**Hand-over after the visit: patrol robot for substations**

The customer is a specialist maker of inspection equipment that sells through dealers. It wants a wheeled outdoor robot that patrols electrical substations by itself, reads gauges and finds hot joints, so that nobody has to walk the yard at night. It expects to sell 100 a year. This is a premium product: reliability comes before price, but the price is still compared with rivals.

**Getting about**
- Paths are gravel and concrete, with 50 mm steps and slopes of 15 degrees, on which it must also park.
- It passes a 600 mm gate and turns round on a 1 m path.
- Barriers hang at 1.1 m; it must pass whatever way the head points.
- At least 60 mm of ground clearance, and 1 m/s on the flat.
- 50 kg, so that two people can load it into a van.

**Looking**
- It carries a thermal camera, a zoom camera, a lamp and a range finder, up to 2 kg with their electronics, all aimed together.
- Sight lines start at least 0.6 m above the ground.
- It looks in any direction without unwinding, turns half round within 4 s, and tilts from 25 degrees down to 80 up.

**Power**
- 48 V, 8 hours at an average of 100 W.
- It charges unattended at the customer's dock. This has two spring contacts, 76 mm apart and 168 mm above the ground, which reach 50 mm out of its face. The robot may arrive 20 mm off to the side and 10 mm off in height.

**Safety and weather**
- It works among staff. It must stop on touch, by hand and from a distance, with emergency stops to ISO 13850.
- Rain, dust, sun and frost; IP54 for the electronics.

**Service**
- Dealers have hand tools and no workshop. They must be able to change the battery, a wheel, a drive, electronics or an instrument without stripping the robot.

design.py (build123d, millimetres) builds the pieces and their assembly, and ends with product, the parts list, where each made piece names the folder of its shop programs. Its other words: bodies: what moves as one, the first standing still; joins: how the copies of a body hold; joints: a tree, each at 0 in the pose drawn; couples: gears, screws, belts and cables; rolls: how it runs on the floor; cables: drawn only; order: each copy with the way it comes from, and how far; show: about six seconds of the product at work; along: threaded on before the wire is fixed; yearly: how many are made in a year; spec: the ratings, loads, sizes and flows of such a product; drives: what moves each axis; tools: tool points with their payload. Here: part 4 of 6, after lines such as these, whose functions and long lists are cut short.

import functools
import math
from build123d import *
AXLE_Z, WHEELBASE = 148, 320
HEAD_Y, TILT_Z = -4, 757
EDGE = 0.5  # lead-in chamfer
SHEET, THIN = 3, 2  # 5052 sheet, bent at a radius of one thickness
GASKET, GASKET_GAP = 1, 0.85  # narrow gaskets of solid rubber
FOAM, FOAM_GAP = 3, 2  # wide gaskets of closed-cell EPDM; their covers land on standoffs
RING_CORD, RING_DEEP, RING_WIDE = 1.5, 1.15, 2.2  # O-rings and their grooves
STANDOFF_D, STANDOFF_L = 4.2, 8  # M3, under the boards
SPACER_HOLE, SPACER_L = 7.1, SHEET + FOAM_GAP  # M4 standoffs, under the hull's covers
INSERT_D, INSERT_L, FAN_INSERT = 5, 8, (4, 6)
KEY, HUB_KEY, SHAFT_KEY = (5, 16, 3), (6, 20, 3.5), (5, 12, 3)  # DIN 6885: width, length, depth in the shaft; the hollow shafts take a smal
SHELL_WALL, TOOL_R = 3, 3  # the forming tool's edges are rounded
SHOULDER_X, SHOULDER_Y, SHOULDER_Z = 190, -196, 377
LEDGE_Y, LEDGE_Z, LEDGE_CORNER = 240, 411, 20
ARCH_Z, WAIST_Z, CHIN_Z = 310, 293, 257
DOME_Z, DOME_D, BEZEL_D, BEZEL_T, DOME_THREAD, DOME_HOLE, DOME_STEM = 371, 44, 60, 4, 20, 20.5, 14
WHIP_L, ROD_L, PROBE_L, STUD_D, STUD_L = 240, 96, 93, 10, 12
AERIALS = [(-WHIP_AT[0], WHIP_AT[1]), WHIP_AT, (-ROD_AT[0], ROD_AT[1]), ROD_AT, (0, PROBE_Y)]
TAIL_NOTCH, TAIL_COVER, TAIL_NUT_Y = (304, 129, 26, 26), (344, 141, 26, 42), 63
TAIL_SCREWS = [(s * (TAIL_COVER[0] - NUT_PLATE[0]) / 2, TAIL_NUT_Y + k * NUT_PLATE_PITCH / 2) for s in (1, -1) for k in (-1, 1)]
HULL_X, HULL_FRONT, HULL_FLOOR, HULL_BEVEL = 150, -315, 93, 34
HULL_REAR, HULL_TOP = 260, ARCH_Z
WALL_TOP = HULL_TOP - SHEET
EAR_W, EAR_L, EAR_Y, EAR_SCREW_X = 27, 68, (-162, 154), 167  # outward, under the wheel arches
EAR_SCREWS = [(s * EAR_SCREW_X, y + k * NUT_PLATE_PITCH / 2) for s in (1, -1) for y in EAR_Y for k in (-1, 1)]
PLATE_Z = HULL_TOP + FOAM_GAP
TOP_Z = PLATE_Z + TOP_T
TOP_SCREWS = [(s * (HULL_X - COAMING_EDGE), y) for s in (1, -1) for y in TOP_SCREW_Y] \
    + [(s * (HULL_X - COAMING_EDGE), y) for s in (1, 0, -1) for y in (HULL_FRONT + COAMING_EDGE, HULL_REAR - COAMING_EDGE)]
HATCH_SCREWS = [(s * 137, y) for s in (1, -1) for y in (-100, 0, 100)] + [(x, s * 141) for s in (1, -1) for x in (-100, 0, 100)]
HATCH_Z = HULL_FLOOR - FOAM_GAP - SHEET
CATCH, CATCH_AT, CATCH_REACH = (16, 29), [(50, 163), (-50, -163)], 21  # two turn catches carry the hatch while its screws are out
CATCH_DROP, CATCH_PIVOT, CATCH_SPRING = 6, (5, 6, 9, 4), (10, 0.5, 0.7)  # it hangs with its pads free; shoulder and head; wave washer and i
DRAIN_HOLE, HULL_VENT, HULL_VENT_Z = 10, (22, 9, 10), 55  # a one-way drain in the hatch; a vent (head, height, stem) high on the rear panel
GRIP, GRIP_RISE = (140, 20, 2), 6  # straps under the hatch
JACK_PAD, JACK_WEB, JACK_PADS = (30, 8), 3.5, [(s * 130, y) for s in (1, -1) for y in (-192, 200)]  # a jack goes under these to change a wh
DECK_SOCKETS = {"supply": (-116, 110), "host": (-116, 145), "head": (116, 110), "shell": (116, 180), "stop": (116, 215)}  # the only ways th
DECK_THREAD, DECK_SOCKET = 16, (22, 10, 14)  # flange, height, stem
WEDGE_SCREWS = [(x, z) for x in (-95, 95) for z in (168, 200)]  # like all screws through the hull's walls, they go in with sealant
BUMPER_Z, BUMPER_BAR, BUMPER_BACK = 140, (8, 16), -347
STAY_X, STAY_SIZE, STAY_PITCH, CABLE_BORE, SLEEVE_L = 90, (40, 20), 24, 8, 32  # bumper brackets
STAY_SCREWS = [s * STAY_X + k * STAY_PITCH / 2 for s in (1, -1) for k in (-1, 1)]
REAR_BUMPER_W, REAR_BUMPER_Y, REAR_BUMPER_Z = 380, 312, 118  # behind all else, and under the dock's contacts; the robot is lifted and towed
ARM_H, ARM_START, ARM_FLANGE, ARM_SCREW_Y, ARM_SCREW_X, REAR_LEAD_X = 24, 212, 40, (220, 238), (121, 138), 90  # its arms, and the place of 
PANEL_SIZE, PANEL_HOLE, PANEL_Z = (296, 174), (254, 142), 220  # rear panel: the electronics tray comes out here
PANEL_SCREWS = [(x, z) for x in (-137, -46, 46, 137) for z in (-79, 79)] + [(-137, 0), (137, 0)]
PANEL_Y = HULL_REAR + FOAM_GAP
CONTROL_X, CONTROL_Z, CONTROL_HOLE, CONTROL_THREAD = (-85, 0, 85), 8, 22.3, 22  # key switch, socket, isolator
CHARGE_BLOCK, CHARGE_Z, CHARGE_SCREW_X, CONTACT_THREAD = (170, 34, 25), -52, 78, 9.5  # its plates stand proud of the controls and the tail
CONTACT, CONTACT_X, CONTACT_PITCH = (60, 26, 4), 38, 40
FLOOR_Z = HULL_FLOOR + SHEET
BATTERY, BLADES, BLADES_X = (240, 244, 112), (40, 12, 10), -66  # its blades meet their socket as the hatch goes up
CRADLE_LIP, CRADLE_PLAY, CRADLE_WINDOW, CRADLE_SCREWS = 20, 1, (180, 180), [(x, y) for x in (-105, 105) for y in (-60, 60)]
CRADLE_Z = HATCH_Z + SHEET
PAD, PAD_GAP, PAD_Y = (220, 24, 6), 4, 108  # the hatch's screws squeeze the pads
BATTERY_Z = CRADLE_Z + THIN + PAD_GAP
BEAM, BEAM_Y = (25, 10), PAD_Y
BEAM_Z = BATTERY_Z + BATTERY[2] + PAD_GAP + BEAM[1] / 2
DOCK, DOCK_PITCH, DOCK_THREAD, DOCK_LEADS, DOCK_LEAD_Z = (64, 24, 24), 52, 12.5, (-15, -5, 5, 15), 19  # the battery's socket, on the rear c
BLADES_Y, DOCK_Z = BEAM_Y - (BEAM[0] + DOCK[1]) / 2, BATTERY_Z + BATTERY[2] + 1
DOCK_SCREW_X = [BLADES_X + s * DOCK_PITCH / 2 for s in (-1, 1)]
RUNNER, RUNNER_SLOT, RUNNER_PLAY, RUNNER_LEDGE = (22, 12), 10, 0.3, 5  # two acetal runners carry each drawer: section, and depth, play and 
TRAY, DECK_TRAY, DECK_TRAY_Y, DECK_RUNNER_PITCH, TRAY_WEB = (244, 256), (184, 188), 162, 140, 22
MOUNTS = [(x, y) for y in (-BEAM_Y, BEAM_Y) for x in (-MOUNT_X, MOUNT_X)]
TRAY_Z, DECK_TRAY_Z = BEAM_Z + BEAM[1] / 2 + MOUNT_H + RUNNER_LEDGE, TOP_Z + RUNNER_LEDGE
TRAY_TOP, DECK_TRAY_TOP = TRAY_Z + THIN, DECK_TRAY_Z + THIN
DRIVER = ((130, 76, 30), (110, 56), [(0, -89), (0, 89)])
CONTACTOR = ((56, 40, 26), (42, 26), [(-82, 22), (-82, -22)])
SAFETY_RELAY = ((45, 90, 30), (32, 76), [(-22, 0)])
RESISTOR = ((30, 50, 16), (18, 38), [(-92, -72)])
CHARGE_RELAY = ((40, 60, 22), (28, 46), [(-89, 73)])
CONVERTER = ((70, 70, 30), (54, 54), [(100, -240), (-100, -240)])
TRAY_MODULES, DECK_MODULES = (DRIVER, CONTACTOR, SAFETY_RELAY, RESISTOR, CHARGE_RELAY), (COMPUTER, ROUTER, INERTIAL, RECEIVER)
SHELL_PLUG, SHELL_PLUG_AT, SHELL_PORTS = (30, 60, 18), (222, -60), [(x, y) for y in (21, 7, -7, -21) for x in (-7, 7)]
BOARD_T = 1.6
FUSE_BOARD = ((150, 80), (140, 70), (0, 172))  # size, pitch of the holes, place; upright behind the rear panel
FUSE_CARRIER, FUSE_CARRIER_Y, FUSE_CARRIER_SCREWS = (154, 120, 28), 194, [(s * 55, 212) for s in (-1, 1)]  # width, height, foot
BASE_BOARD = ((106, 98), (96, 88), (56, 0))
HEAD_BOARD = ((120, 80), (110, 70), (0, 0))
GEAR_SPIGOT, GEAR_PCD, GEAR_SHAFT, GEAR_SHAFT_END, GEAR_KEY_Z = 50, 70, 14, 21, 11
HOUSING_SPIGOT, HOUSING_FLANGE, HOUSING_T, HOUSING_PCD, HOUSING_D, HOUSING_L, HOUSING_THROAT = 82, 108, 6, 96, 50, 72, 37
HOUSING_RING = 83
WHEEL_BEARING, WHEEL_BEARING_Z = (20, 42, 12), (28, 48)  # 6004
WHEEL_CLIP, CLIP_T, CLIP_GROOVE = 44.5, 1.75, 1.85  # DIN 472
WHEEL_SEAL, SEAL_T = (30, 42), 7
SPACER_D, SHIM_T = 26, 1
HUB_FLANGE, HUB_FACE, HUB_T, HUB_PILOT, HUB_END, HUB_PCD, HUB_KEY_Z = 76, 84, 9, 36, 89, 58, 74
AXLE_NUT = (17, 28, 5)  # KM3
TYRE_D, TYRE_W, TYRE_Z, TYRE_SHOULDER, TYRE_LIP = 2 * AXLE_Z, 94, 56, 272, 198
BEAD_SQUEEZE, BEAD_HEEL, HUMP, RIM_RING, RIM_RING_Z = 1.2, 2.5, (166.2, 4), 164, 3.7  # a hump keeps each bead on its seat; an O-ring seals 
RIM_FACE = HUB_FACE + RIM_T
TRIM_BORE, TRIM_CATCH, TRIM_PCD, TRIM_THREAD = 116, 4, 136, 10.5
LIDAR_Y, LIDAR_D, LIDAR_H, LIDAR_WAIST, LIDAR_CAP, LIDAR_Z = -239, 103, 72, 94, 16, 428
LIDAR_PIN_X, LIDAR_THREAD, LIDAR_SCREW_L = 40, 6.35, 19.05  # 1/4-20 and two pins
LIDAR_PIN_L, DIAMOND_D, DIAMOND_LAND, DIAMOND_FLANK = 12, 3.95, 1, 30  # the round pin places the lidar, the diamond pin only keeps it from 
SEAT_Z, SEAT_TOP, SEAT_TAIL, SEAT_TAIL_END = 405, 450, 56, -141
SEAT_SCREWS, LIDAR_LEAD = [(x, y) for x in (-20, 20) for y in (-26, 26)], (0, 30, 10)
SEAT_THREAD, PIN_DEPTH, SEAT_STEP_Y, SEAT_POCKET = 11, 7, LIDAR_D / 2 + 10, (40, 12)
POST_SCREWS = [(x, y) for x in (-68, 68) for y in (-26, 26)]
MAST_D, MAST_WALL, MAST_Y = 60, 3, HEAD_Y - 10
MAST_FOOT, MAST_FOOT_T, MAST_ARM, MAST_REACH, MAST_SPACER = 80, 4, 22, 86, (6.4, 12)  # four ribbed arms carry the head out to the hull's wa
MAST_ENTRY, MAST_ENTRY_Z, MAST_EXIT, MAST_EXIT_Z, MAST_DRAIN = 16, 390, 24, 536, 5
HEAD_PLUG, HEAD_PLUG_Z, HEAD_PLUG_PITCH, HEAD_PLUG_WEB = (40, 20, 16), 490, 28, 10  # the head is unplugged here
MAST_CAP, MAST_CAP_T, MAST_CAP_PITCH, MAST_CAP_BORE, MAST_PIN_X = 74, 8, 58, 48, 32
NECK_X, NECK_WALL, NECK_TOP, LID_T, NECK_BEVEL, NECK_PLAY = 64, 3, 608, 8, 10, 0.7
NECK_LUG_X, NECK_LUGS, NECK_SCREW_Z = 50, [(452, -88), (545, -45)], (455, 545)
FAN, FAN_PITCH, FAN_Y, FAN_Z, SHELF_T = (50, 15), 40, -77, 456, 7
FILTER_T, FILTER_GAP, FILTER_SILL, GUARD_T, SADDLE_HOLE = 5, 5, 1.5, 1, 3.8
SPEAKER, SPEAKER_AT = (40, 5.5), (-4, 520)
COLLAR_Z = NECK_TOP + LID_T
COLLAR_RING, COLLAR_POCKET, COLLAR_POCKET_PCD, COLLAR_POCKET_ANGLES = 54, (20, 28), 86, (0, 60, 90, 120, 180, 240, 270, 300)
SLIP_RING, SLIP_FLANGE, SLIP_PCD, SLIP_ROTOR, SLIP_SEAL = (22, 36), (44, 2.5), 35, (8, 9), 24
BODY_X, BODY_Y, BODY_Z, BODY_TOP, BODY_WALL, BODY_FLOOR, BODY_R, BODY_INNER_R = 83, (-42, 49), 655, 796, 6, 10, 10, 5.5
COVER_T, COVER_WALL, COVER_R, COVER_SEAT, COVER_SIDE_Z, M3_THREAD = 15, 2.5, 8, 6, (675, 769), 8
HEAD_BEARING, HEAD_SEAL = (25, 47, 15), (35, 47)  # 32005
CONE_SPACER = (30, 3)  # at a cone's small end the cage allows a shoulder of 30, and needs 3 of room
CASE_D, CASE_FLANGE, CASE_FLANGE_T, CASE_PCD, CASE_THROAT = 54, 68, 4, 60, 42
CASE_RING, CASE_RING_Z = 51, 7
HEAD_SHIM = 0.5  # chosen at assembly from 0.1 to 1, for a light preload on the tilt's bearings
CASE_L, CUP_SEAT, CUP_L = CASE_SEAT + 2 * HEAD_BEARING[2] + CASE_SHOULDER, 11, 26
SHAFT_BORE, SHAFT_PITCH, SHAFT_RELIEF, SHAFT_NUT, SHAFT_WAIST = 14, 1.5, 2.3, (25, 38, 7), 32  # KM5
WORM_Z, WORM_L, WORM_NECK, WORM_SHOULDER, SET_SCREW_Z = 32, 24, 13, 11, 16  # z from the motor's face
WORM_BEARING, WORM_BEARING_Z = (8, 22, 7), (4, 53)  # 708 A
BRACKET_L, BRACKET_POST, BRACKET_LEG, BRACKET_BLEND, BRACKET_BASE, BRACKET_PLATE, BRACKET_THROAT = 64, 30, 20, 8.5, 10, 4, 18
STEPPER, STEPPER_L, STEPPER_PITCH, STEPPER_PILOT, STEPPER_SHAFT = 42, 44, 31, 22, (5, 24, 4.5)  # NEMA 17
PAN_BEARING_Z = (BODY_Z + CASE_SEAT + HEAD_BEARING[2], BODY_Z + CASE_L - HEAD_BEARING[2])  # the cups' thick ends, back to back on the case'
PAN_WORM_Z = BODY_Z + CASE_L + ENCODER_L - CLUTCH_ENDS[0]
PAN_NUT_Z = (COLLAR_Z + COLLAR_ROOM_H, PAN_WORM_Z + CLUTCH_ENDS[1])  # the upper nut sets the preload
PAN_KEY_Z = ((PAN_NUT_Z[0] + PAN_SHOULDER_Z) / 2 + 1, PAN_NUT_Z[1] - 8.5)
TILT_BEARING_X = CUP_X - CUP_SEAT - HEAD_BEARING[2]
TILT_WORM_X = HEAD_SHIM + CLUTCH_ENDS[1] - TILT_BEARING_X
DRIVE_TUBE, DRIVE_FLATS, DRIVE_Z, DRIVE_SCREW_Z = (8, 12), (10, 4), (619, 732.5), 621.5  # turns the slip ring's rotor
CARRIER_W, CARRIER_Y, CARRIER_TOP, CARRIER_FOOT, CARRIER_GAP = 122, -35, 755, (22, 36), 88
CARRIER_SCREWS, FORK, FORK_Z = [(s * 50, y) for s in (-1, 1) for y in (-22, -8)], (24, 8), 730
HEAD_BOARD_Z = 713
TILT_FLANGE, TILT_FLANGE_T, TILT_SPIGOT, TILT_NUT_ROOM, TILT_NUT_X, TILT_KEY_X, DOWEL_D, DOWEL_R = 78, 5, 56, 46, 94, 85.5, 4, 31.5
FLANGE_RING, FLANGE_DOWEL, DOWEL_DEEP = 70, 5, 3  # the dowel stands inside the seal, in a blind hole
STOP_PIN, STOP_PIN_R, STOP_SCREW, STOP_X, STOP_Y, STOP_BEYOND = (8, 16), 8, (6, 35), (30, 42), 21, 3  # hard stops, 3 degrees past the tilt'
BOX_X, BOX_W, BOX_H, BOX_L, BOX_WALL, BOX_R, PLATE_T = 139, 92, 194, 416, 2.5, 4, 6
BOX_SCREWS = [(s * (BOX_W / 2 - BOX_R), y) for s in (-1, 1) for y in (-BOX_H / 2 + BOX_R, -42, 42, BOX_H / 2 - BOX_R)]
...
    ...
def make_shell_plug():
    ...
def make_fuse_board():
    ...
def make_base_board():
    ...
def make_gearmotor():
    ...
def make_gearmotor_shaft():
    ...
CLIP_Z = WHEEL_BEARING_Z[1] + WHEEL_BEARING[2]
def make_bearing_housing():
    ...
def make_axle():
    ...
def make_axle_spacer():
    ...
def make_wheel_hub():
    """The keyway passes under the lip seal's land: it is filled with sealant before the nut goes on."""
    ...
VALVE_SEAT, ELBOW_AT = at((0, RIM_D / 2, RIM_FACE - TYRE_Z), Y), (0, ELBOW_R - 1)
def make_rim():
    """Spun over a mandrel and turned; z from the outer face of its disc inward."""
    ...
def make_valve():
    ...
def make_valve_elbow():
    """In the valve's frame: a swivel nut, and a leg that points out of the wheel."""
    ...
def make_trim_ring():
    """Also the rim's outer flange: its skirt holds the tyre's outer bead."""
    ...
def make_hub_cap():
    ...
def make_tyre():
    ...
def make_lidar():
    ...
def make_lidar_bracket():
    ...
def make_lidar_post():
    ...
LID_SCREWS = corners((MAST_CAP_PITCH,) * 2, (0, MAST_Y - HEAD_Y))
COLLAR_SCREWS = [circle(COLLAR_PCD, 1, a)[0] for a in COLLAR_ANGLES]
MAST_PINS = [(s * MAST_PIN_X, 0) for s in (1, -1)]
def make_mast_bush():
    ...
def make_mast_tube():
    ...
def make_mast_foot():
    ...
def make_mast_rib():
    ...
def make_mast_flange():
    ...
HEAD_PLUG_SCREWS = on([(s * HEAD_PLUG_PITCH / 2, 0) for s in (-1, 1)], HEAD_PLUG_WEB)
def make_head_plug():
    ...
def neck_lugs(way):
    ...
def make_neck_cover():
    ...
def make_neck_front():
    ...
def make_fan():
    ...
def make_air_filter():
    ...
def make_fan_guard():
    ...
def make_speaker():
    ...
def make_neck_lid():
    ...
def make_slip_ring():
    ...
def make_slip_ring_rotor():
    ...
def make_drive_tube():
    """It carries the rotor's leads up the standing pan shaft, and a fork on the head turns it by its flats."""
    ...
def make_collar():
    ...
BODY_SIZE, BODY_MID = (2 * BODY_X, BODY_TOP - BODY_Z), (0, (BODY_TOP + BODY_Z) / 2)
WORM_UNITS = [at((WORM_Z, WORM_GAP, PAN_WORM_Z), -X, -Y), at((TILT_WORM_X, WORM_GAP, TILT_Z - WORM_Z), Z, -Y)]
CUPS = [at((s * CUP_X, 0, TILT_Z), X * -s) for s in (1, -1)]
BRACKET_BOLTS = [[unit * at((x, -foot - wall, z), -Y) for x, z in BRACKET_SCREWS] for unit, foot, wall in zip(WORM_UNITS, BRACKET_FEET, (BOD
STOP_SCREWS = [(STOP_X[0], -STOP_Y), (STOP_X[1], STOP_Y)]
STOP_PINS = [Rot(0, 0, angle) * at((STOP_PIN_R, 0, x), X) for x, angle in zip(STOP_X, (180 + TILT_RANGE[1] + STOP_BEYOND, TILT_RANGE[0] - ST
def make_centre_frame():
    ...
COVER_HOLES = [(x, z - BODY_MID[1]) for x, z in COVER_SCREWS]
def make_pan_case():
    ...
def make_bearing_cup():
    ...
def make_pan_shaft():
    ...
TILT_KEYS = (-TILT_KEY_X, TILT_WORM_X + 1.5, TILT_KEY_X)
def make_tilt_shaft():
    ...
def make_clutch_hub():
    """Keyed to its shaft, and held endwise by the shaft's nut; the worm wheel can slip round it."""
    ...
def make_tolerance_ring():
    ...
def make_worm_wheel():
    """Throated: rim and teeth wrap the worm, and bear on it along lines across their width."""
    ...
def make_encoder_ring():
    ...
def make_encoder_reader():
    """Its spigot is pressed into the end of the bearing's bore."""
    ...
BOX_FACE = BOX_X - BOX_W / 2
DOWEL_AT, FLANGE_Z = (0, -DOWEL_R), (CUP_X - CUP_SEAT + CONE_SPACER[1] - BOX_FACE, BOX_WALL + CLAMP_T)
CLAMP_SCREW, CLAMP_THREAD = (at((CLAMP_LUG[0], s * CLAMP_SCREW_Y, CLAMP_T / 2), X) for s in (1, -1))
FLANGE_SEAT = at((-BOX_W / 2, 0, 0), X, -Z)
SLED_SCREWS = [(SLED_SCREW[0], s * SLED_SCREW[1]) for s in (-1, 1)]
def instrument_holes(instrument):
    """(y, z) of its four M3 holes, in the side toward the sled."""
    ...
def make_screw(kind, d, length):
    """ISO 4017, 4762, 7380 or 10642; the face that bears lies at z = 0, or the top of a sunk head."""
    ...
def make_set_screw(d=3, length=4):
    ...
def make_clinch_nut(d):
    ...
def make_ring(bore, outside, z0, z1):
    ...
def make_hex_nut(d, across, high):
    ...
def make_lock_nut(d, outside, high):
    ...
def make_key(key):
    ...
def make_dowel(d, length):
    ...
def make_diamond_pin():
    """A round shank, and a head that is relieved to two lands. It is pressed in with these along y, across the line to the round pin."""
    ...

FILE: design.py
def make_ball_ring(sizes, outer):
    d, outside, width = sizes
    race = round(d + 0.32 * (outside - d), 1)
    with BuildPart() as ring:
        if outer:
            turned((race + 0.1, 0), (outside, 0, 0.3), (outside, width, 0.3), (race + 0.1, width))
        else:
            turned((d, 0, 0.3), (race, 0), (race, width), (d, width, 0.3))
    return ring.part


def make_taper_ring(outer):
    """The cup's thick end lies at z = 0; the cone is drawn with its rollers."""
    d, outside, width = HEAD_BEARING
    with BuildPart() as ring:
        if outer:
            turned((38.1, 0), (outside, 0, 0.6), (outside, 11.5), (44.1, 11.5))
        else:
            turned((d, 0, 0.6), (36, 0), (38, 0.05), (44, 11.55), (36, width), (d, width, 0.6))
    return ring.part


def make_lip_seal(shaft, outside):
    with BuildPart() as seal:
        turned((shaft + 2, 0), (outside, 0, EDGE), (outside, SEAL_T, EDGE), (outside - 3, SEAL_T), (outside - 3, 2), (shaft + 4, 2), (shaft + 4, 5.5), (shaft, 5))
    return seal.part


def make_circlip(groove):
    with BuildPart() as clip:
        turned((groove - 7, 0), (groove, 0), (groove, CLIP_T), (groove - 7, CLIP_T))
        Box(groove, 8, 2 * CLIP_T, align=(Align.MIN, Align.CENTER, Align.CENTER), mode=CUT)
    return clip.part


def make_o_ring(bore):
    with BuildPart() as ring:
        Torus((bore + RING_CORD) / 2, RING_CORD / 2)
    return ring.part


# ================================================================ where the copies stand
ORIGIN = [Location()]
WHEEL_NAMES = ["front left wheel", "front right wheel", "rear left wheel", "rear right wheel"]
DRIVES = [at((s * HULL_X, k * WHEELBASE / 2, AXLE_Z), X * s, Y * k) for k in (-1, 1) for s in (1, -1)]
HEAD = Pos(0, HEAD_Y, 0)
PANEL = at((0, PANEL_Y + SHEET, PANEL_Z), Y, -X)  # on its outer face
TILT = HEAD * at((0, 0, TILT_Z), X, Y)
BOXES = [HEAD * at((s * BOX_X, 0, TILT_Z), -Y, X * s) for s in (1, -1)]
FRONTS = [HEAD * at((s * BOX_X, PLATE_T - BOX_L / 2, TILT_Z), -Y) for s in (1, -1)]
REARS = [box * at((0, 0, PLATE_T - BOX_L / 2), -Z) for box in BOXES]
COVERS = [HEAD * at((0, y + s * GASKET_GAP, BODY_MID[1]), Y * s, X * -s) for s, y in zip((-1, 1), BODY_Y)]
UNITS = [HEAD * unit for unit in WORM_UNITS]
CASES = [HEAD * Pos(0, 0, BODY_Z), *(HEAD * cup for cup in CUPS)]
READERS = [CASES[0] * at((0, 0, CASE_L), Z, -Y), CASES[1] * at((0, 0, CUP_L), Z, -X)]
SEATS = [box * FLANGE_SEAT for box in BOXES]
LIDAR = Pos(0, LIDAR_Y, 0)
STANDS = [at((s * EAR_SCREW_X, y, ARCH_Z + SHELL_WALL), Z, X * s) for s in (1, -1) for y in EAR_Y]
HEAD_SOCKET = at((MAST_D / 2, MAST_Y, HEAD_PLUG_Z), X, Z)
HEAD_BOARD_PLACE = HEAD * at((0, CARRIER_Y + THIN - STANDOFF_L, HEAD_BOARD_Z), -Y)  # its parts face the front cover
BOARD_Z = TRAY_Z + STANDOFF_L
INSTRUMENTS = [(0, THERMAL), (0, SERVER), (1, CAMERA), (1, LAMP), (1, RANGER), (1, SERVER)]  # box, sizes
UP = (1, -1)  # the right box is the left one turned over


def within(frames, places):
    return [frame * place for frame in frames for place in places]


def along(frames, *levels, way=Z):
    return within(frames, [at((0, 0, z), way) for z in levels])


def in_box(k, sizes):
    return BOXES[k] * Pos(0, UP[k] * sizes[1], sizes[2])


def runners(size, y, z):
    return [at((s * (size[0] / 2 - RUNNER_SLOT), y, z - RUNNER_LEDGE), Z, X * s) for s in (1, -1)]


def key_at(key, d, z):
    return at((d / 2 - key[2], 0, z), X, Z)


def on_front(points, y, way):
    return [at((x, y, z), way) for x, z in points]


def glass_at(k, window):
    return FRONTS[k] * Pos(0, window[0], PLATE_T - GLASS_LIP)


RIMS = along(DRIVES, RIM_FACE, way=-Z)
CLUTCHES = [HEAD * Pos(0, 0, PAN_WORM_Z), TILT * at((0, 0, TILT_WORM_X), -Z)]
WHEEL_BEARINGS = along(DRIVES, *WHEEL_BEARING_Z)
HEAD_BEARINGS = [HEAD * at((0, 0, PAN_BEARING_Z[0]), -Z), HEAD * Pos(0, 0, PAN_BEARING_Z[1]), *along(CASES[1:], CUP_SEAT)]
WORM_BEARINGS = along(UNITS, *WORM_BEARING_Z)
POST_FEET = [(x, LIDAR_Y + y) for x, y in POST_SCREWS]
STAY_HOLES = [(x, BUMPER_Z) for x in STAY_SCREWS]
BOARD_HOLES = within([FUSE_PLACE], on(corners(FUSE_BOARD[1]), 0)) + on(BOARD_POSTS, BOARD_Z) + within([HEAD_BOARD_PLACE], on(corners(HEAD_BOARD[1]), 0))
FAN_HOLES = corners((FAN_PITCH,) * 2, (0, FAN_Y))
SONARS, DROPS = FRONT_SONARS + REAR_SONARS, FRONT_DROPS + REAR_DROPS
REAR_BUMPER = at((0, REAR_BUMPER_Y, REAR_BUMPER_Z), Z, -X)
ARM_HOLES = [at((s * HULL_X, y, REAR_BUMPER_Z), X * s) for s in (1, -1) for y in ARM_SCREW_Y]
REAR_BAR_HOLES = on_front([(x, REAR_BUMPER_Z) for x in REAR_BAR_SCREWS], REAR_BUMPER_Y, Y)
CATCHES = [at((x, y, HATCH_Z), -Z, X * math.copysign(1, y)) for x, y in CATCH_AT]
VENT = PANEL * Pos(0, HULL_VENT_Z)
CLAMPS = within(SEATS, [at((0, 0, BOX_WALL), Z, X * s) for s in (1, -1)])
AT = {
    # hull
    "Hull pan": ORIGIN, "Hull side": [Pos(HULL_X - SHEET, 0, 0), Pos(-HULL_X, 0, 0)], "Coaming": [Pos(0, 0, WALL_TOP)],
    "Housing nut": within(DRIVES, on(circle(HOUSING_PCD, 6), -SHEET, -Z)),
    "Top standoff": on(TOP_SCREWS, WALL_TOP), "Hatch standoff": on(HATCH_SCREWS, FLOOR_Z, -Z),
    "Panel standoff": on_front([(x, PANEL_Z + z) for x, z in PANEL_SCREWS], HULL_REAR - SHEET, Y),
    "Bumper nut": on_front(STAY_HOLES, HULL_FRONT + SHEET, Y),
    "Jack pad": on(JACK_PADS, HULL_FLOOR, -Z), "Jack pad nut": on(JACK_PADS, FLOOR_Z), "Jack pad screw": on(JACK_PADS, HULL_FLOOR - JACK_WEB, -Z),
    "Bumper arm": [at((0, 0, REAR_BUMPER_Z), Z * s, X * s) for s in (1, -1)], "Arm nut": along(ARM_HOLES, -SHEET, way=-Z), "Arm screw": along(ARM_HOLES, SHEET),
    "Rear bar": [REAR_BUMPER], "Rear switch strip": [REAR_BUMPER], "Rear bar nut": along(REAR_BAR_HOLES, -SHEET, way=-Z), "Rear bar screw": along(REAR_BAR_HOLES, BUMPER_BAR[0]),
    "Wedge cover": ORIGIN, "Wedge insert": on_front(WEDGE_SCREWS, HULL_FRONT, Y), "Wedge screw": on_front(WEDGE_SCREWS, HULL_FRONT + SHEET, Y),
    "Bumper bracket": on_front([(s * STAY_X, BUMPER_Z) for s in (1, -1)], HULL_FRONT, -Y),
    "Bumper bar": [Pos(0, BUMPER_BACK, BUMPER_Z)], "Switch strip": [Pos(0, BUMPER_BACK, BUMPER_Z)],
    "Bumper screw": on_front(STAY_HOLES, BUMPER_BACK - BUMPER_BAR[0], -Y),
    "Cable sleeve": on_front([(STAY_X, BUMPER_Z)], BUMPER_BACK - BUMPER_BAR[0], -Y),
    "Rear cable sleeve": on_front([(REAR_LEAD_X, REAR_BUMPER_Z)], REAR_BUMPER_Y + BUMPER_BAR[0], Y),
    "Rear panel": along([PANEL], -SHEET), "Panel gasket": along([PANEL], -SHEET - FOAM_GAP), "Panel screw": within([PANEL], on(PANEL_SCREWS, 0)),
    "Key switch": [PANEL * Pos(CONTROL_X[0], CONTROL_Z)], "Charging socket": [PANEL * Pos(CONTROL_X[1], CONTROL_Z)], "Isolator": [PANEL * Pos(CONTROL_X[2], CONTROL_Z)],
    "Control nut": within([PANEL], on([(x, CONTROL_Z) for x in CONTROL_X], -SHEET, -Z)) + along(BUTTONS, -SHELL_WALL, way=-Z),
    "Charging block": [PANEL * Pos(0, CHARGE_Z)],
    "Block screw": within([PANEL], on([(s * CHARGE_SCREW_X, CHARGE_Z) for s in (1, -1)], -SHEET, -Z)),
    "Charging plate": within([PANEL], on([(s * CONTACT_X, CHARGE_Z) for s in (1, -1)], CHARGE_BLOCK[2])),
    "Contact screw": within([PANEL], on([(x, CHARGE_Z) for x in CONTACT_SCREWS], CHARGE_BLOCK[2] + CONTACT[2])),
    "Cable bush": on_front([(STAY_X, BUMPER_Z)], HULL_FRONT + SHEET, Y) + within([PANEL], on([(s * CONTACT_X, CHARGE_Z) for s in (1, -1)], -SHEET, -Z))
    + along([REAR_LEAD_HOLE], -SHEET, way=-Z),
    "Hull vent": [VENT], "Vent nut": along([VENT], -SHEET, way=-Z), "Drain valve": on([(0, 0)], HATCH_Z, -Z),
    # battery and electronics
    "Battery hatch": [Pos(0, 0, HATCH_Z)], "Hatch gasket": [Pos(0, 0, CRADLE_Z)], "Hatch screw": on(HATCH_SCREWS, HATCH_Z, -Z),
    "Battery tray": [Pos(0, 0, CRADLE_Z)], "Cradle nut": on(CRADLE_SCREWS, CRADLE_Z + THIN), "Cradle screw": on(CRADLE_SCREWS, HATCH_Z - GRIP[2], -Z),
    "Hatch grip": [at((x, 0, HATCH_Z), -Z, Y) for x, _ in CRADLE_SCREWS[::2]], "Catch standoff": on(CATCH_AT, FLOOR_Z, -Z),
    "Hatch catch": CATCHES, "Catch washer": along(CATCHES, CATCH_WEB), "Catch screw": CATCHES,
    "Battery socket": [Pos(BLADES_X, BLADES_Y, DOCK_Z)], "Socket screw": on_front([(x, BEAM_Z) for x in DOCK_SCREW_X], BLADES_Y - DOCK[1] / 2, -Y),
    "Battery pad": on([(0, -PAD_Y), (0, PAD_Y)], CRADLE_Z + THIN) + on([(0, -PAD_Y), (0, PAD_Y)], BEAM_Z - BEAM[1] / 2, -Z),
    "Battery": [Pos(0, 0, BATTERY_Z)], "Cross member": on([(0, -BEAM_Y), (0, BEAM_Y)], BEAM_Z),
    "Converter 24 V": on(CONVERTER[2][:1], FLOOR_Z), "Converter 12 V": on(CONVERTER[2][1:], FLOOR_Z), "Converter screw": on(module_holes(CONVERTER), HULL_FLOOR, -Z),
    "Rubber mount": on(MOUNTS, BEAM_Z + BEAM[1] / 2), "Tray runner": runners(TRAY, 0, TRAY_Z), "Mount screw": on(MOUNTS, TRAY_Z - RUNNER_LEDGE + RUNNER[1]),
    "Electronics tray": [Pos(0, 0, TRAY_Z)], "Thumb screw": on(thumb_holes(TRAY), TRAY_TOP) + on(thumb_holes(DECK_TRAY, DECK_TRAY_Y), DECK_TRAY_TOP),
    "Runner insert": on(thumb_holes(TRAY), TRAY_Z) + on(thumb_holes(DECK_TRAY, DECK_TRAY_Y), DECK_TRAY_Z),
    "Motor driver": [at((x, y, TRAY_TOP), Z, X * s) for s, (x, y) in zip((1, -1), DRIVER[2])],
    "Contactor": on(CONTACTOR[2], TRAY_TOP), "Safety relay": on(SAFETY_RELAY[2], TRAY_TOP), "Precharge resistor": on(RESISTOR[2], TRAY_TOP),
    "Charge relay": on(CHARGE_RELAY[2], TRAY_TOP), "Module screw": on(module_holes(*TRAY_MODULES), TRAY_Z, -Z),
    "Fuse carrier": ORIGIN, "Fuse carrier nut": on(FUSE_CARRIER_SCREWS, FLOOR_Z + SHEET), "Fuse carrier screw": on(FUSE_CARRIER_SCREWS, HULL_FLOOR, -Z),
    "Standoff": along(BOARD_HOLES, -STANDOFF_L), "Board screw": along(BOARD_HOLES, BOARD_T), "Fuse board": [FUSE_PLACE], "Base board": on([BASE_BOARD[2]], BOARD_Z),
    # top plate, lidar and mast
    "Top gasket": [Pos(0, 0, HULL_TOP)], "Top plate": [Pos(0, 0, PLATE_Z)], "Top screw": on(TOP_SCREWS, TOP_Z),
    "Deck socket": on(DECK_SOCKETS.values(), TOP_Z), "Deck socket nut": on(DECK_SOCKETS.values(), PLATE_Z, -Z),
    "Deck runner": runners(DECK_TRAY, DECK_TRAY_Y, DECK_TRAY_Z), "Runner nut": on(DECK_RUNNER_SCREWS, PLATE_Z, -Z), "Runner screw": on(DECK_RUNNER_SCREWS, TOP_Z + RUNNER[1]),
    **{name: on(module[2], DECK_TRAY_TOP) for name, module in zip(("Computer", "Router", "Inertial unit", "Radio stop receiver"), DECK_MODULES)},
    "Deck tray": [Pos(0, 0, DECK_TRAY_Z)], "Deck module screw": on(module_holes(*DECK_MODULES), DECK_TRAY_Z, -Z),
    "Lidar post": along([LIDAR], TOP_Z), "Post nut": on(POST_FEET, PLATE_Z, -Z), "Post screw": on(POST_FEET, TOP_Z + SHEET),
    "Lidar bracket": along([LIDAR], SEAT_Z), "Lidar bracket screw": within([LIDAR], on(SEAT_SCREWS, SEAT_Z - SHEET, -Z)),
    "Lidar pin": within([LIDAR], on([(LIDAR_PIN_X, 0)], LIDAR_Z - PIN_DEPTH)), "Diamond pin": within([LIDAR], on([(-LIDAR_PIN_X, 0)], LIDAR_Z - PIN_DEPTH)),
    "Lidar": along([LIDAR], LIDAR_Z), "Lidar screw": along([LIDAR], SEAT_Z + SEAT_POCKET[1], way=-Z),
    "Mast foot": [Pos(0, MAST_Y, TOP_Z)], "Mast tube": [Pos(0, MAST_Y, TOP_Z + MAST_FOOT_T)], "Mast flange": [Pos(0, MAST_Y, NECK_TOP - MAST_CAP_T)],
    "Mast rib": [at((0, MAST_Y, TOP_Z + MAST_FOOT_T), Z, Vector(arm)) for arm in MAST_ARMS], "Mast pin": on([(x, MAST_Y) for x, _ in MAST_PINS], NECK_TOP - 6),
    "Mast nut": on(MAST_SCREWS, WALL_TOP, -Z), "Mast spacer": on(MAST_SCREWS, HULL_TOP), "Mast screw": on(MAST_SCREWS, TOP_Z + MAST_FOOT_T),
    "Mast bush": [at((0, MAST_Y + MAST_D / 2, MAST_ENTRY_Z), Y)], "Head plug": [HEAD_SOCKET], "Head plug screw": within([HEAD_SOCKET], HEAD_PLUG_SCREWS),
    # shell
    "Shell": ORIGIN, "Undertray": ORIGIN,
    "Shell bracket": STANDS, "Shell nut": on(EAR_SCREWS, ARCH_Z + SHELL_WALL + THIN), "Shell screw": on(EAR_SCREWS, WALL_TOP, -Z),
    "Tail cover": [TAIL], "Nut plate": within([TAIL], on([(x, TAIL_NUT_Y) for x, _ in TAIL_SCREWS[::2]], -SHELL_WALL, -Z)), "Tail screw": within([TAIL], on(TAIL_SCREWS, SHELL_WALL)),
    "Flank switch strip": FLANKS, "Stop button": BUTTONS, "Shell plug": on([SHELL_PLUG_AT], SHOULDER_Z - SHELL_WALL, -Z),
    "Sonar sleeve": SONARS, "Sonar": SONARS, "Sensor gasket": DROPS, "Drop sensor": along(DROPS, GASKET_GAP),
    "Drop sensor screw": along(drop_screws(DROPS), -SHELL_WALL, way=-Z),
    "Dome bezel": [DOME], "Dome camera": [DOME], "Dome nut": along([DOME], -SHELL_WALL, way=-Z),
    "Whip antenna": on(AERIALS[:2], LEDGE_Z), "Rod antenna": on(AERIALS[2:4], LEDGE_Z), "Weather probe": on(AERIALS[4:], LEDGE_Z),
    "Antenna nut": on(AERIALS, LEDGE_Z - SHELL_WALL, -Z),
    # neck
    "Neck cover": ORIGIN, "Neck front": ORIGIN, "Neck insert": neck_lugs(Y), "Neck screw": along(neck_lugs(Y), 6),
    "Saddle screw": [at((0, MAST_Y + MAST_D / 2 + 3, z), Y) for z in NECK_SCREW_Z],
    "Fan": on([(0, FAN_Y)], FAN_Z - FAN[1]), "Fan insert": on(FAN_HOLES, FAN_Z, -Z),
    "Fan guard": on([(0, FAN_Y)], FAN_Z - FAN[1], -Z), "Fan screw": on(FAN_HOLES, FAN_Z - FAN[1] - GUARD_T, -Z),
    "Air filter": on([(0, FAN_Y)], FAN_Z + SHELF_T), "Speaker": [at((NECK_WALL - NECK_X + 1, *SPEAKER_AT), X)],
    "Neck lid": along([HEAD], NECK_TOP), "Lid screw": within([HEAD], on(LID_SCREWS, NECK_TOP - MAST_CAP_T, -Z)),
    "Slip ring": along([HEAD], COLLAR_Z), "Slip ring rotor": along([HEAD], COLLAR_Z), "Slip ring O-ring": along([HEAD], COLLAR_Z + RING_DEEP / 2),
    "Drive tube": [HEAD], "Rotor screw": [HEAD * at((SLIP_ROTOR[0] / 2 + 3, 0, DRIVE_SCREW_Z), X)],
    "Slip ring screw": within([HEAD], on(circle(SLIP_PCD, 3, 90), COLLAR_Z + SLIP_FLANGE[1])),
    "Collar": along([HEAD], COLLAR_Z), "Collar O-ring": along([HEAD], COLLAR_Z + RING_DEEP / 2), "Collar screw": within([HEAD], on(COLLAR_SCREWS, NECK_TOP, -Z)),
    # wheel drives and wheels
    "Gearmotor": [at(drive.position, X * math.copysign(1, drive.position.X), Z) for drive in DRIVES],  # sockets up
    "Gearmotor shaft": DRIVES, "Gearmotor key": within(DRIVES, [key_at(KEY, GEAR_SHAFT, GEAR_KEY_Z)]),
    "Bearing housing": DRIVES, "Housing O-ring": along(DRIVES, RING_DEEP / 2),
    "Gearmotor screw": within(DRIVES, on(circle(GEAR_PCD, 4, 45), HOUSING_T)), "Housing screw": within(DRIVES, on(circle(HOUSING_PCD, 6), HOUSING_T)),
    "Axle": DRIVES, "Wheel bearing inner": WHEEL_BEARINGS, "Wheel bearing outer": WHEEL_BEARINGS,
    "Axle spacer": along(DRIVES, WHEEL_BEARING_Z[0] + WHEEL_BEARING[2]), "Axle shim": along(DRIVES, CLIP_Z), "Wheel circlip": along(DRIVES, CLIP_Z),
    "Wheel seal": along(DRIVES, HOUSING_L - EDGE, way=-Z), "Hub key": within(DRIVES, [key_at(HUB_KEY, WHEEL_BEARING[0], HUB_KEY_Z)]),
    "Wheel hub": DRIVES, "Axle nut": along(DRIVES, HUB_END),
    "Rim": RIMS, "Rim O-ring": along(RIMS, RIM_RING_Z), "Valve": within(RIMS, [VALVE_SEAT]), "Valve elbow": within(RIMS, [VALVE_SEAT]),
    "Tyre": along(DRIVES, TYRE_Z), "Trim ring": DRIVES, "Trim screw": within(DRIVES, on(circle(TRIM_PCD, 6), HUB_FACE, -Z)),
    "Wheel screw": within(DRIVES, on(circle(HUB_PCD, 4, 45), RIM_FACE)), "Hub cap": DRIVES,
    # pan and tilt
    "Centre frame": [HEAD], "Pan case": CASES[:1], "Bearing cup": CASES[1:],
    "Case screw": within(CASES[:1], on(circle(CASE_PCD, 6), 0, -Z)), "Cup screw": within(CASES[1:], on(circle(CASE_PCD, 6), 0, -Z)),
    "Case O-ring": along(CASES, CASE_RING_Z), "Tilt shim": along([TILT], -TILT_BEARING_X), "Cone spacer": along(CASES[1:], CUP_SEAT, way=-Z),
    "Clutch hub": CLUTCHES, "Tolerance ring": CLUTCHES, "Stop pin": within([TILT], STOP_PINS), "Stop screw": within([HEAD], on(STOP_SCREWS, BODY_TOP)),
    "Head seal": along(CASES, EDGE), "Head bearing cone": HEAD_BEARINGS, "Head bearing cup": HEAD_BEARINGS,
    "Pan shaft": [HEAD], "Tilt shaft": [TILT], "Worm wheel": [HEAD * Pos(0, 0, PAN_WORM_Z), TILT * Pos(0, 0, TILT_WORM_X)],
    "Shaft key": [HEAD * key_at(SHAFT_KEY, HEAD_BEARING[0], z) for z in PAN_KEY_Z] + [TILT * key_at(SHAFT_KEY, HEAD_BEARING[0], z) for z in TILT_KEYS],
    "Shaft nut": along([HEAD], PAN_NUT_Z[0], way=-Z) + along([HEAD], PAN_NUT_Z[1]) + along(SEATS, TILT_NUT_X - BOX_FACE),
    "Encoder ring": along([HEAD], BODY_Z + CASE_L) + along([TILT], TILT_BEARING_X, way=-Z), "Encoder reader": READERS,
    "Pan bracket": UNITS[:1], "Worm bracket": UNITS[1:], "Worm": UNITS, "Worm bearing inner": WORM_BEARINGS, "Worm bearing outer": WORM_BEARINGS,
    "Preload cup": along(UNITS, WORM_BEARING_Z[1] + WORM_BEARING[2]),
    "Stepper": [UNITS[0] * Rot(0, 0, 180), UNITS[1] * Rot(0, 0, -90)], "Stepper shaft": UNITS,
    "Set screw": within(UNITS, [at((0, STEPPER_SHAFT[2] - STEPPER_SHAFT[0] / 2 + 4, SET_SCREW_Z), Y)]),
    "Stepper screw": within(UNITS, on(corners((STEPPER_PITCH,) * 2), BRACKET_PLATE)),
    "Pan bracket bolt": within([HEAD], BRACKET_BOLTS[0]), "Tilt bracket bolt": within([HEAD], BRACKET_BOLTS[1]),
    "Board carrier": [HEAD], "Carrier nut": within([HEAD], on(CARRIER_SCREWS, BODY_Z + BODY_FLOOR + THIN)),
    "Carrier screw": within([HEAD], on(CARRIER_SCREWS, BODY_Z, -Z)), "Head board": [HEAD_BOARD_PLACE],

    "Body gasket": along(COVERS, -GASKET_GAP), "Body cover": COVERS, "Cover screw": within(COVERS, on(COVER_HOLES, COVER_SEAT)),
    # sensor boxes
    "Tilt flange": SEATS, "Flange O-ring": along(SEATS, -RING_DEEP / 2),
    "Flange dowel": within(SEATS, on([DOWEL_AT], -DOWEL_DEEP)), "Clamp half": CLAMPS, "Clamp screw": within(CLAMPS, [CLAMP_SCREW]),
    "Box tube": BOXES, "Breather": within(BOXES, [at((BOX_W / 2, 0, 0), X)]),
    "Box gasket": along(FRONTS + REARS, -GASKET_GAP), "Left front plate": FRONTS[:1], "Right front plate": FRONTS[1:], "Rear plate": REARS,
    "Plate screw": within(FRONTS + REARS, on(BOX_SCREWS, PLATE_T - NOTCH_DEEP)),
    "Thermal window": [glass_at(0, THERMAL_WINDOW)], "Camera window": [glass_at(1, CAMERA_WINDOW)],
    "Lamp window": [glass_at(1, LAMP_WINDOW)], "Range finder window": [glass_at(1, RANGE_WINDOW)],
    "Thermal window heater": along([glass_at(0, THERMAL_WINDOW)], -GLASS_T), "Camera window heater": along([glass_at(1, CAMERA_WINDOW)], -GLASS_T),
    "Left sled": BOXES[:1], "Right sled": BOXES[1:], "Sled nut": within(REARS, on(SLED_SCREWS, -THIN, -Z)), "Sled screw": within(REARS, on(SLED_SCREWS, PLATE_T)),
    "Card lock": within(BOXES, on([(SLED_X + THIN, s * (BOX_H / 2 - BOX_WALL - SLED_PLAY - CARD_LOCK[0] / 2)) for s in (1, -1)], CARD_LOCK_Z)),
    "Thermal camera": [in_box(0, THERMAL)], "Zoom camera": [in_box(1, CAMERA)], "Lamp": [in_box(1, LAMP)], "Range finder": [in_box(1, RANGER)],
    "Video server": [in_box(0, SERVER), in_box(1, SERVER)],
    "Instrument screw": [BOXES[k] * at((SLED_X + THIN, UP[k] * y, z), X) for k, sizes in INSTRUMENTS for y, z in instrument_holes(sizes)],
}
# Each screw, the stop and catch screws too, has a locking patch on its thread. Those that pass a sealed wall of the hull or the head
# also have a sealing coat under the head, which is not drawn
SCREWS = {
    "Wedge screw": ("ISO4762", 4, 10), "Bumper screw": ("ISO10642", 5, 45), "Panel screw": ("ISO7380", 4, 8), "Block screw": ("ISO4762", 4, 12),
    "Contact screw": ("ISO10642", 4, 12), "Cradle screw": ("ISO7380", 4, 10), "Hatch screw": ("ISO7380", 4, 16), "Converter screw": ("ISO7380", 4, 10),
    "Mount screw": ("ISO4762", 4, 16), "Module screw": ("ISO7380", 4, 8), "Board screw": ("ISO4762", 3, 6), "Top screw": ("ISO4762", 4, 10),
    "Deck module screw": ("ISO7380", 4, 8), "Post screw": ("ISO4762", 4, 10), "Lidar bracket screw": ("ISO4762", 4, 12), "Mast screw": ("ISO4762", 6, 20),
    "Shell screw": ("ISO4017", 5, 12), "Drop sensor screw": ("ISO7380", 3, 8), "Neck screw": ("ISO4762", 4, 12), "Saddle screw": ("ISO4762", 3, 6),
    "Fan screw": ("ISO4762", 3, 20), "Lid screw": ("ISO4762", 5, 14), "Slip ring screw": ("ISO4762", 3, 8), "Collar screw": ("ISO4762", 6, 20),
    "Gearmotor screw": ("ISO4762", 5, 18), "Housing screw": ("ISO4762", 5, 14), "Trim screw": ("ISO4762", 5, 12), "Wheel screw": ("ISO4762", 5, 12),
    "Case screw": ("ISO10642", 3, 8), "Cup screw": ("ISO10642", 3, 8), "Stepper screw": ("ISO4762", 3, 8), "Carrier screw": ("ISO10642", 3, 16),
    "Cover screw": ("ISO4762", 3, 12), "Clamp screw": ("ISO4762", 4, 35), "Plate screw": ("ISO4762", 3, 10), "Sled screw": ("ISO7380", 3, 10),
    "Instrument screw": ("ISO7380", 3, 6), "Jack pad screw": ("ISO7380", 5, 10), "Arm screw": ("ISO7380", 5, 10), "Rear bar screw": ("ISO10642", 5, 16), "Runner screw": ("ISO4762", 4, 20),
    "Socket screw": ("ISO4762", 4, 35), "Fuse carrier screw": ("ISO7380", 4, 10), "Head plug screw": ("ISO4762", 3, 14), "Tail screw": ("ISO7380", 5, 12),
    "Pan bracket bolt": ("ISO4017", 3, 14), "Tilt bracket bolt": ("ISO4017", 3, 12),  # a spanner reaches them with the head assembled
}
CLINCH_NUTS = {"Housing nut": 5, "Bumper nut": 5, "Cradle nut": 4, "Post nut": 4, "Mast nut": 6, "Carrier nut": 3, "Sled nut": 3,
               "Jack pad nut": 5, "Fuse carrier nut": 4, "Shell nut": 5, "Arm nut": 5, "Rear bar nut": 5, "Runner nut": 4}


def placed(name, piece):
    return [place * piece for place in AT[name]]


def screws(name):
    return placed(name, make_screw(*SCREWS[name]))


def clinch_nuts(name):
    return placed(name, make_clinch_nut(CLINCH_NUTS[name]))


if __name__ == "__main__":
    assembly = Compound(children=[
        *placed("Hull pan", make_hull_pan()),  # Hull pan
        *placed("Hull side", make_hull_side()),  # Hull side
        *placed("Coaming", make_coaming()),  # Coaming
        *clinch_nuts("Housing nut"),  # Housing nut
        *placed("Top standoff", make_ring(4, SPACER_HOLE, 0, SPACER_L)),  # Top standoff
        *placed("Hatch standoff", make_ring(4, SPACER_HOLE, 0, SPACER_L)),  # Hatch standoff
        *placed("Panel standoff", make_ring(4, SPACER_HOLE, 0, SPACER_L)),  # Panel standoff
        *clinch_nuts("Bumper nut"),  # Bumper nut
        *placed("Jack pad", make_jack_pad()),  # Jack pad
        *clinch_nuts("Jack pad nut"),  # Jack pad nut
        *screws("Jack pad screw"),  # Jack pad screw
        *placed("Bumper arm", make_bumper_arm()),  # Bumper arm
        *clinch_nuts("Arm nut"),  # Arm nut
        *screws("Arm screw"),  # Arm screw
        *placed("Rear bar", make_rear_bar()),  # Rear bar
        *clinch_nuts("Rear bar nut"),  # Rear bar nut
        *screws("Rear bar screw"),  # Rear bar screw
        *placed("Rear switch strip", make_switch_strip(straight_sweep)),  # Rear switch strip
        *placed("Flank switch strip", make_flank_strip()),  # Flank switch strip
        *placed("Wedge cover", make_wedge_cover()),  # Wedge cover
        *placed("Wedge insert", make_ring(4, INSERT_D, -INSERT_L, 0)),  # Wedge insert
        *screws("Wedge screw"),  # Wedge screw
        *placed("Bumper bracket", make_bumper_bracket()),  # Bumper bracket
        *placed("Bumper bar", make_bumper_bar()),  # Bumper bar
        *placed("Switch strip", make_switch_strip()),  # Switch strip
        *screws("Bumper screw"),  # Bumper screw
        *placed("Cable sleeve", make_cable_sleeve()),  # Cable sleeve
        *placed("Rear cable sleeve", make_cable_sleeve(BUMPER_BAR[0])),  # Rear cable sleeve
        *placed("Rear panel", make_rear_panel()),  # Rear panel
        *placed("Panel gasket", make_panel_gasket()),  # Panel gasket
        *screws("Panel screw"),  # Panel screw
        *placed("Stop button", make_stop_button()),  # Stop button
        *placed("Key switch", make_key_switch()),  # Key switch
        *placed("Charging socket", make_charging_socket()),  # Charging socket
        *placed("Isolator", make_isolator()),  # Isolator
        *placed("Control nut", make_hex_nut(CONTROL_THREAD, 26, 2.5)),  # Control nut
        *placed("Charging block", make_charging_block()),  # Charging block
        *screws("Block screw"),  # Block screw
        *placed("Charging plate", make_charging_plate()),  # Charging plate
        *screws("Contact screw"),  # Contact screw
        *placed("Cable bush", make_cable_bush()),  # Cable bush
        *placed("Hull vent", make_hull_vent()),  # Hull vent
        *placed("Vent nut", make_hex_nut(DECK_THREAD, 19, 3)),  # Vent nut
        *placed("Drain valve", make_drain_valve()),  # Drain valve
        *placed("Battery hatch", make_battery_hatch()),  # Battery hatch
        *placed("Hatch gasket", make_hatch_gasket()),  # Hatch gasket
        *screws("Hatch screw"),  # Hatch screw
        *placed("Hatch grip", make_hatch_grip()),  # Hatch grip
        *placed("Hatch catch", make_hatch_catch()),  # Hatch catch
        *placed("Catch standoff", make_ring(4, SPACER_HOLE, 0, FLOOR_Z - HATCH_Z)),  # Catch standoff
        *placed("Catch washer", make_ring(5.3, CATCH_SPRING[0], 0, CATCH_SPRING[1])),  # Catch washer
        *placed("Catch screw", make_catch_screw()),  # Catch screw
        *placed("Battery tray", make_battery_tray()),  # Battery tray
        *clinch_nuts("Cradle nut"),  # Cradle nut
        *screws("Cradle screw"),  # Cradle screw
        *placed("Battery pad", make_battery_pad()),  # Battery pad
        *placed("Battery", make_battery()),  # Battery
        *placed("Battery socket", make_battery_socket()),  # Battery socket
        *screws("Socket screw"),  # Socket screw
        *placed("Cross member", make_cross_member()),  # Cross member
        *placed("Converter 24 V", make_converter()),  # Converter 24 V
        *placed("Converter 12 V", make_converter()),  # Converter 12 V
        *screws("Converter screw"),  # Converter screw
        *placed("Rubber mount", make_rubber_mount()),  # Rubber mount
        *placed("Electronics tray", make_electronics_tray()),  # Electronics tray
        *screws("Mount screw"),  # Mount screw
        *placed("Tray runner", make_tray_runner()),  # Tray runner
        *placed("Runner insert", make_ring(4, INSERT_D, -RUNNER_LEDGE, 0)),  # Runner insert
        *placed("Thumb screw", make_thumb_screw()),  # Thumb screw
        *placed("Motor driver", make_motor_driver()),  # Motor driver
        *placed("Computer", make_computer()),  # Computer
        *placed("Contactor", make_contactor()),  # Contactor
        *placed("Safety relay", make_safety_relay()),  # Safety relay
        *placed("Precharge resistor", make_precharge_resistor()),  # Precharge resistor
        *placed("Charge relay", make_charge_relay()),  # Charge relay
        *screws("Module screw"),  # Module screw
        *placed("Standoff", make_ring(3, STANDOFF_D, 0, STANDOFF_L)),  # Standoff
        *placed("Fuse board", make_fuse_board()),  # Fuse board
        *placed("Fuse carrier", make_fuse_carrier()),  # Fuse carrier
        *clinch_nuts("Fuse carrier nut"),  # Fuse carrier nut
        *screws("Fuse carrier screw"),  # Fuse carrier screw
        *placed("Base board", make_base_board()),  # Base board
        *screws("Board screw"),  # Board screw
        *placed("Top gasket", make_top_gasket()),  # Top gasket
        *placed("Top plate", make_top_plate()),  # Top plate
        *screws("Top screw"),  # Top screw
        *placed("Deck socket", make_deck_socket()),  # Deck socket
        *placed("Deck socket nut", make_hex_nut(DECK_THREAD, 19, 3)),  # Deck socket nut
        *placed("Radio stop receiver", make_radio_stop_receiver()),  # Radio stop receiver
        *placed("Router", make_router()),  # Router
        *placed("Inertial unit", make_inertial_unit()),  # Inertial unit
        *placed("Shell plug", make_shell_plug()),  # Shell plug
        *screws("Deck module screw"),  # Deck module screw
        *placed("Deck tray", make_deck_tray()),  # Deck tray
        *placed("Deck runner", make_deck_runner()),  # Deck runner
        *clinch_nuts("Runner nut"),  # Runner nut
        *screws("Runner screw"),  # Runner screw
        *placed("Lidar post", make_lidar_post()),  # Lidar post
        *clinch_nuts("Post nut"),  # Post nut
        *screws("Post screw"),  # Post screw
        *placed("Lidar bracket", make_lidar_bracket()),  # Lidar bracket
        *screws("Lidar bracket screw"),  # Lidar bracket screw
        *placed("Lidar pin", make_dowel(DOWEL_D, LIDAR_PIN_L)),  # Lidar pin
        *placed("Diamond pin", make_diamond_pin()),  # Diamond pin
        *placed("Lidar", make_lidar()),  # Lidar
        *placed("Lidar screw", make_screw("ISO4762", LIDAR_THREAD, LIDAR_SCREW_L)),  # Lidar screw
        *placed("Mast foot", make_mast_foot()),  # Mast foot
        *placed("Mast tube", make_mast_tube()),  # Mast tube
        *placed("Mast flange", make_mast_flange()),  # Mast flange
        *placed("Mast rib", make_mast_rib()),  # Mast rib
        *placed("Mast pin", make_dowel(DOWEL_D, 12)),  # Mast pin
        *placed("Mast spacer", make_ring(*MAST_SPACER, 0, FOAM_GAP)),  # Mast spacer
        *placed("Head plug", make_head_plug()),  # Head plug
        *placed("Mast bush", make_mast_bush()),  # Mast bush
        *screws("Head plug screw"),  # Head plug screw
        *clinch_nuts("Mast nut"),  # Mast nut
        *screws("Mast screw"),  # Mast screw
        *placed("Shell", make_shell()),  # Shell
        *placed("Undertray", make_undertray()),  # Undertray
        *placed("Nut plate", make_nut_plate()),  # Nut plate
        *placed("Tail cover", make_tail_cover()),  # Tail cover
        *screws("Tail screw"),  # Tail screw
        *placed("Shell bracket", make_shell_bracket()),  # Shell bracket
        *clinch_nuts("Shell nut"),  # Shell nut
        *screws("Shell screw"),  # Shell screw
        *placed("Sonar sleeve", make_sonar_sleeve()),  # Sonar sleeve
        *placed("Sonar", make_sonar()),  # Sonar
        *placed("Sensor gasket", make_sensor_gasket()),  # Sensor gasket
        *placed("Drop sensor", make_drop_sensor()),  # Drop sensor
        *screws("Drop sensor screw"),  # Drop sensor screw
        *placed("Dome bezel", make_dome_bezel()),  # Dome bezel
        *placed("Dome camera", make_dome_camera()),  # Dome camera
        *placed("Dome nut", make_hex_nut(DOME_THREAD, 24, 3)),  # Dome nut
        *placed("Whip antenna", make_whip()),  # Whip antenna
        *placed("Rod antenna", make_rod_antenna()),  # Rod antenna
        *placed("Weather probe", make_weather_probe()),  # Weather probe
        *placed("Antenna nut", make_hex_nut(STUD_D, 16, 5)),  # Antenna nut
        *placed("Neck cover", make_neck_cover()),  # Neck cover
        *placed("Neck front", make_neck_front()),  # Neck front
        *placed("Neck insert", make_ring(4, INSERT_D, -INSERT_L, 0)),  # Neck insert
        *screws("Neck screw"),  # Neck screw
        *screws("Saddle screw"),  # Saddle screw
        *placed("Fan", make_fan()),  # Fan
        *placed("Fan insert", make_ring(3, FAN_INSERT[0], -FAN_INSERT[1], 0)),  # Fan insert
        *placed("Fan guard", make_fan_guard()),  # Fan guard
        *screws("Fan screw"),  # Fan screw
        *placed("Air filter", make_air_filter()),  # Air filter
        *placed("Speaker", make_speaker()),  # Speaker
        *placed("Neck lid", make_neck_lid()),  # Neck lid
        *screws("Lid screw"),  # Lid screw
        *placed("Slip ring", make_slip_ring()),  # Slip ring
        *placed("Slip ring rotor", make_slip_ring_rotor()),  # Slip ring rotor
        *screws("Slip ring screw"),  # Slip ring screw
        *placed("Slip ring O-ring", make_o_ring(SLIP_SEAL)),  # Slip ring O-ring
        *placed("Drive tube", make_drive_tube()),  # Drive tube
        *placed("Rotor screw", make_set_screw(3, 3)),  # Rotor screw
        *placed("Collar", make_collar()),  # Collar
        *placed("Collar O-ring", make_o_ring(COLLAR_RING)),  # Collar O-ring
        *screws("Collar screw"),  # Collar screw
        *placed("Gearmotor", make_gearmotor()),  # Gearmotor
        *placed("Gearmotor shaft", make_gearmotor_shaft()),  # Gearmotor shaft
        *placed("Gearmotor key", make_key(KEY)),  # Gearmotor key
        *placed("Bearing housing", make_bearing_housing()),  # Bearing housing
        *placed("Housing O-ring", make_o_ring(HOUSING_RING)),  # Housing O-ring
        *screws("Gearmotor screw"),  # Gearmotor screw
        *screws("Housing screw"),  # Housing screw
        *placed("Axle", make_axle()),  # Axle
        *placed("Wheel bearing inner", make_ball_ring(WHEEL_BEARING, False)),  # Wheel bearing inner
        *placed("Wheel bearing outer", make_ball_ring(WHEEL_BEARING, True)),  # Wheel bearing outer
        *placed("Axle spacer", make_axle_spacer()),  # Axle spacer
        *placed("Axle shim", make_ring(WHEEL_BEARING[0] + 0.1, SPACER_D, 0, SHIM_T)),  # Axle shim
        *placed("Wheel circlip", make_circlip(WHEEL_CLIP)),  # Wheel circlip
        *placed("Wheel seal", make_lip_seal(*WHEEL_SEAL)),  # Wheel seal
        *placed("Hub key", make_key(HUB_KEY)),  # Hub key
        *placed("Wheel hub", make_wheel_hub()),  # Wheel hub
        *placed("Axle nut", make_lock_nut(*AXLE_NUT)),  # Axle nut
        *placed("Rim", make_rim()),  # Rim
        *placed("Rim O-ring", make_o_ring(RIM_RING)),  # Rim O-ring
        *placed("Valve", make_valve()),  # Valve
        *placed("Valve elbow", make_valve_elbow()),  # Valve elbow
        *placed("Tyre", make_tyre()),  # Tyre
        *placed("Trim ring", make_trim_ring()),  # Trim ring
        *screws("Trim screw"),  # Trim screw
        *screws("Wheel screw"),  # Wheel screw
        *placed("Hub cap", make_hub_cap()),  # Hub cap
        *placed("Centre frame", make_centre_frame()),  # Centre frame
        *placed("Pan case", make_pan_case()),  # Pan case
        *placed("Bearing cup", make_bearing_cup()),  # Bearing cup
        *screws("Case screw"),  # Case screw
        *screws("Cup screw"),  # Cup screw
        *placed("Case O-ring", make_o_ring(CASE_RING)),  # Case O-ring
        *placed("Cone spacer", make_ring(HEAD_BEARING[0] + 0.1, CONE_SPACER[0], 0, CONE_SPACER[1])),  # Cone spacer
        *placed("Tilt shim", make_ring(HEAD_BEARING[0] + 0.1, 35, 0, HEAD_SHIM)),  # Tilt shim
        *placed("Clutch hub", make_clutch_hub()),  # Clutch hub
        *placed("Tolerance ring", make_tolerance_ring()),  # Tolerance ring
        *placed("Stop pin", make_dowel(*STOP_PIN)),  # Stop pin
        *placed("Stop screw", make_set_screw(*STOP_SCREW)),  # Stop screw
        *placed("Head seal", make_lip_seal(*HEAD_SEAL)),  # Head seal
        *placed("Head bearing cone", make_taper_ring(False)),  # Head bearing cone
        *placed("Head bearing cup", make_taper_ring(True)),  # Head bearing cup
        *placed("Pan shaft", make_pan_shaft()),  # Pan shaft
        *placed("Tilt shaft", make_tilt_shaft()),  # Tilt shaft
        *placed("Worm wheel", make_worm_wheel()),  # Worm wheel
        *placed("Shaft key", make_key(SHAFT_KEY)),  # Shaft key
        *placed("Shaft nut", make_lock_nut(*SHAFT_NUT)),  # Shaft nut
        *placed("Encoder ring", make_encoder_ring()),  # Encoder ring
        *placed("Encoder reader", make_encoder_reader()),  # Encoder reader
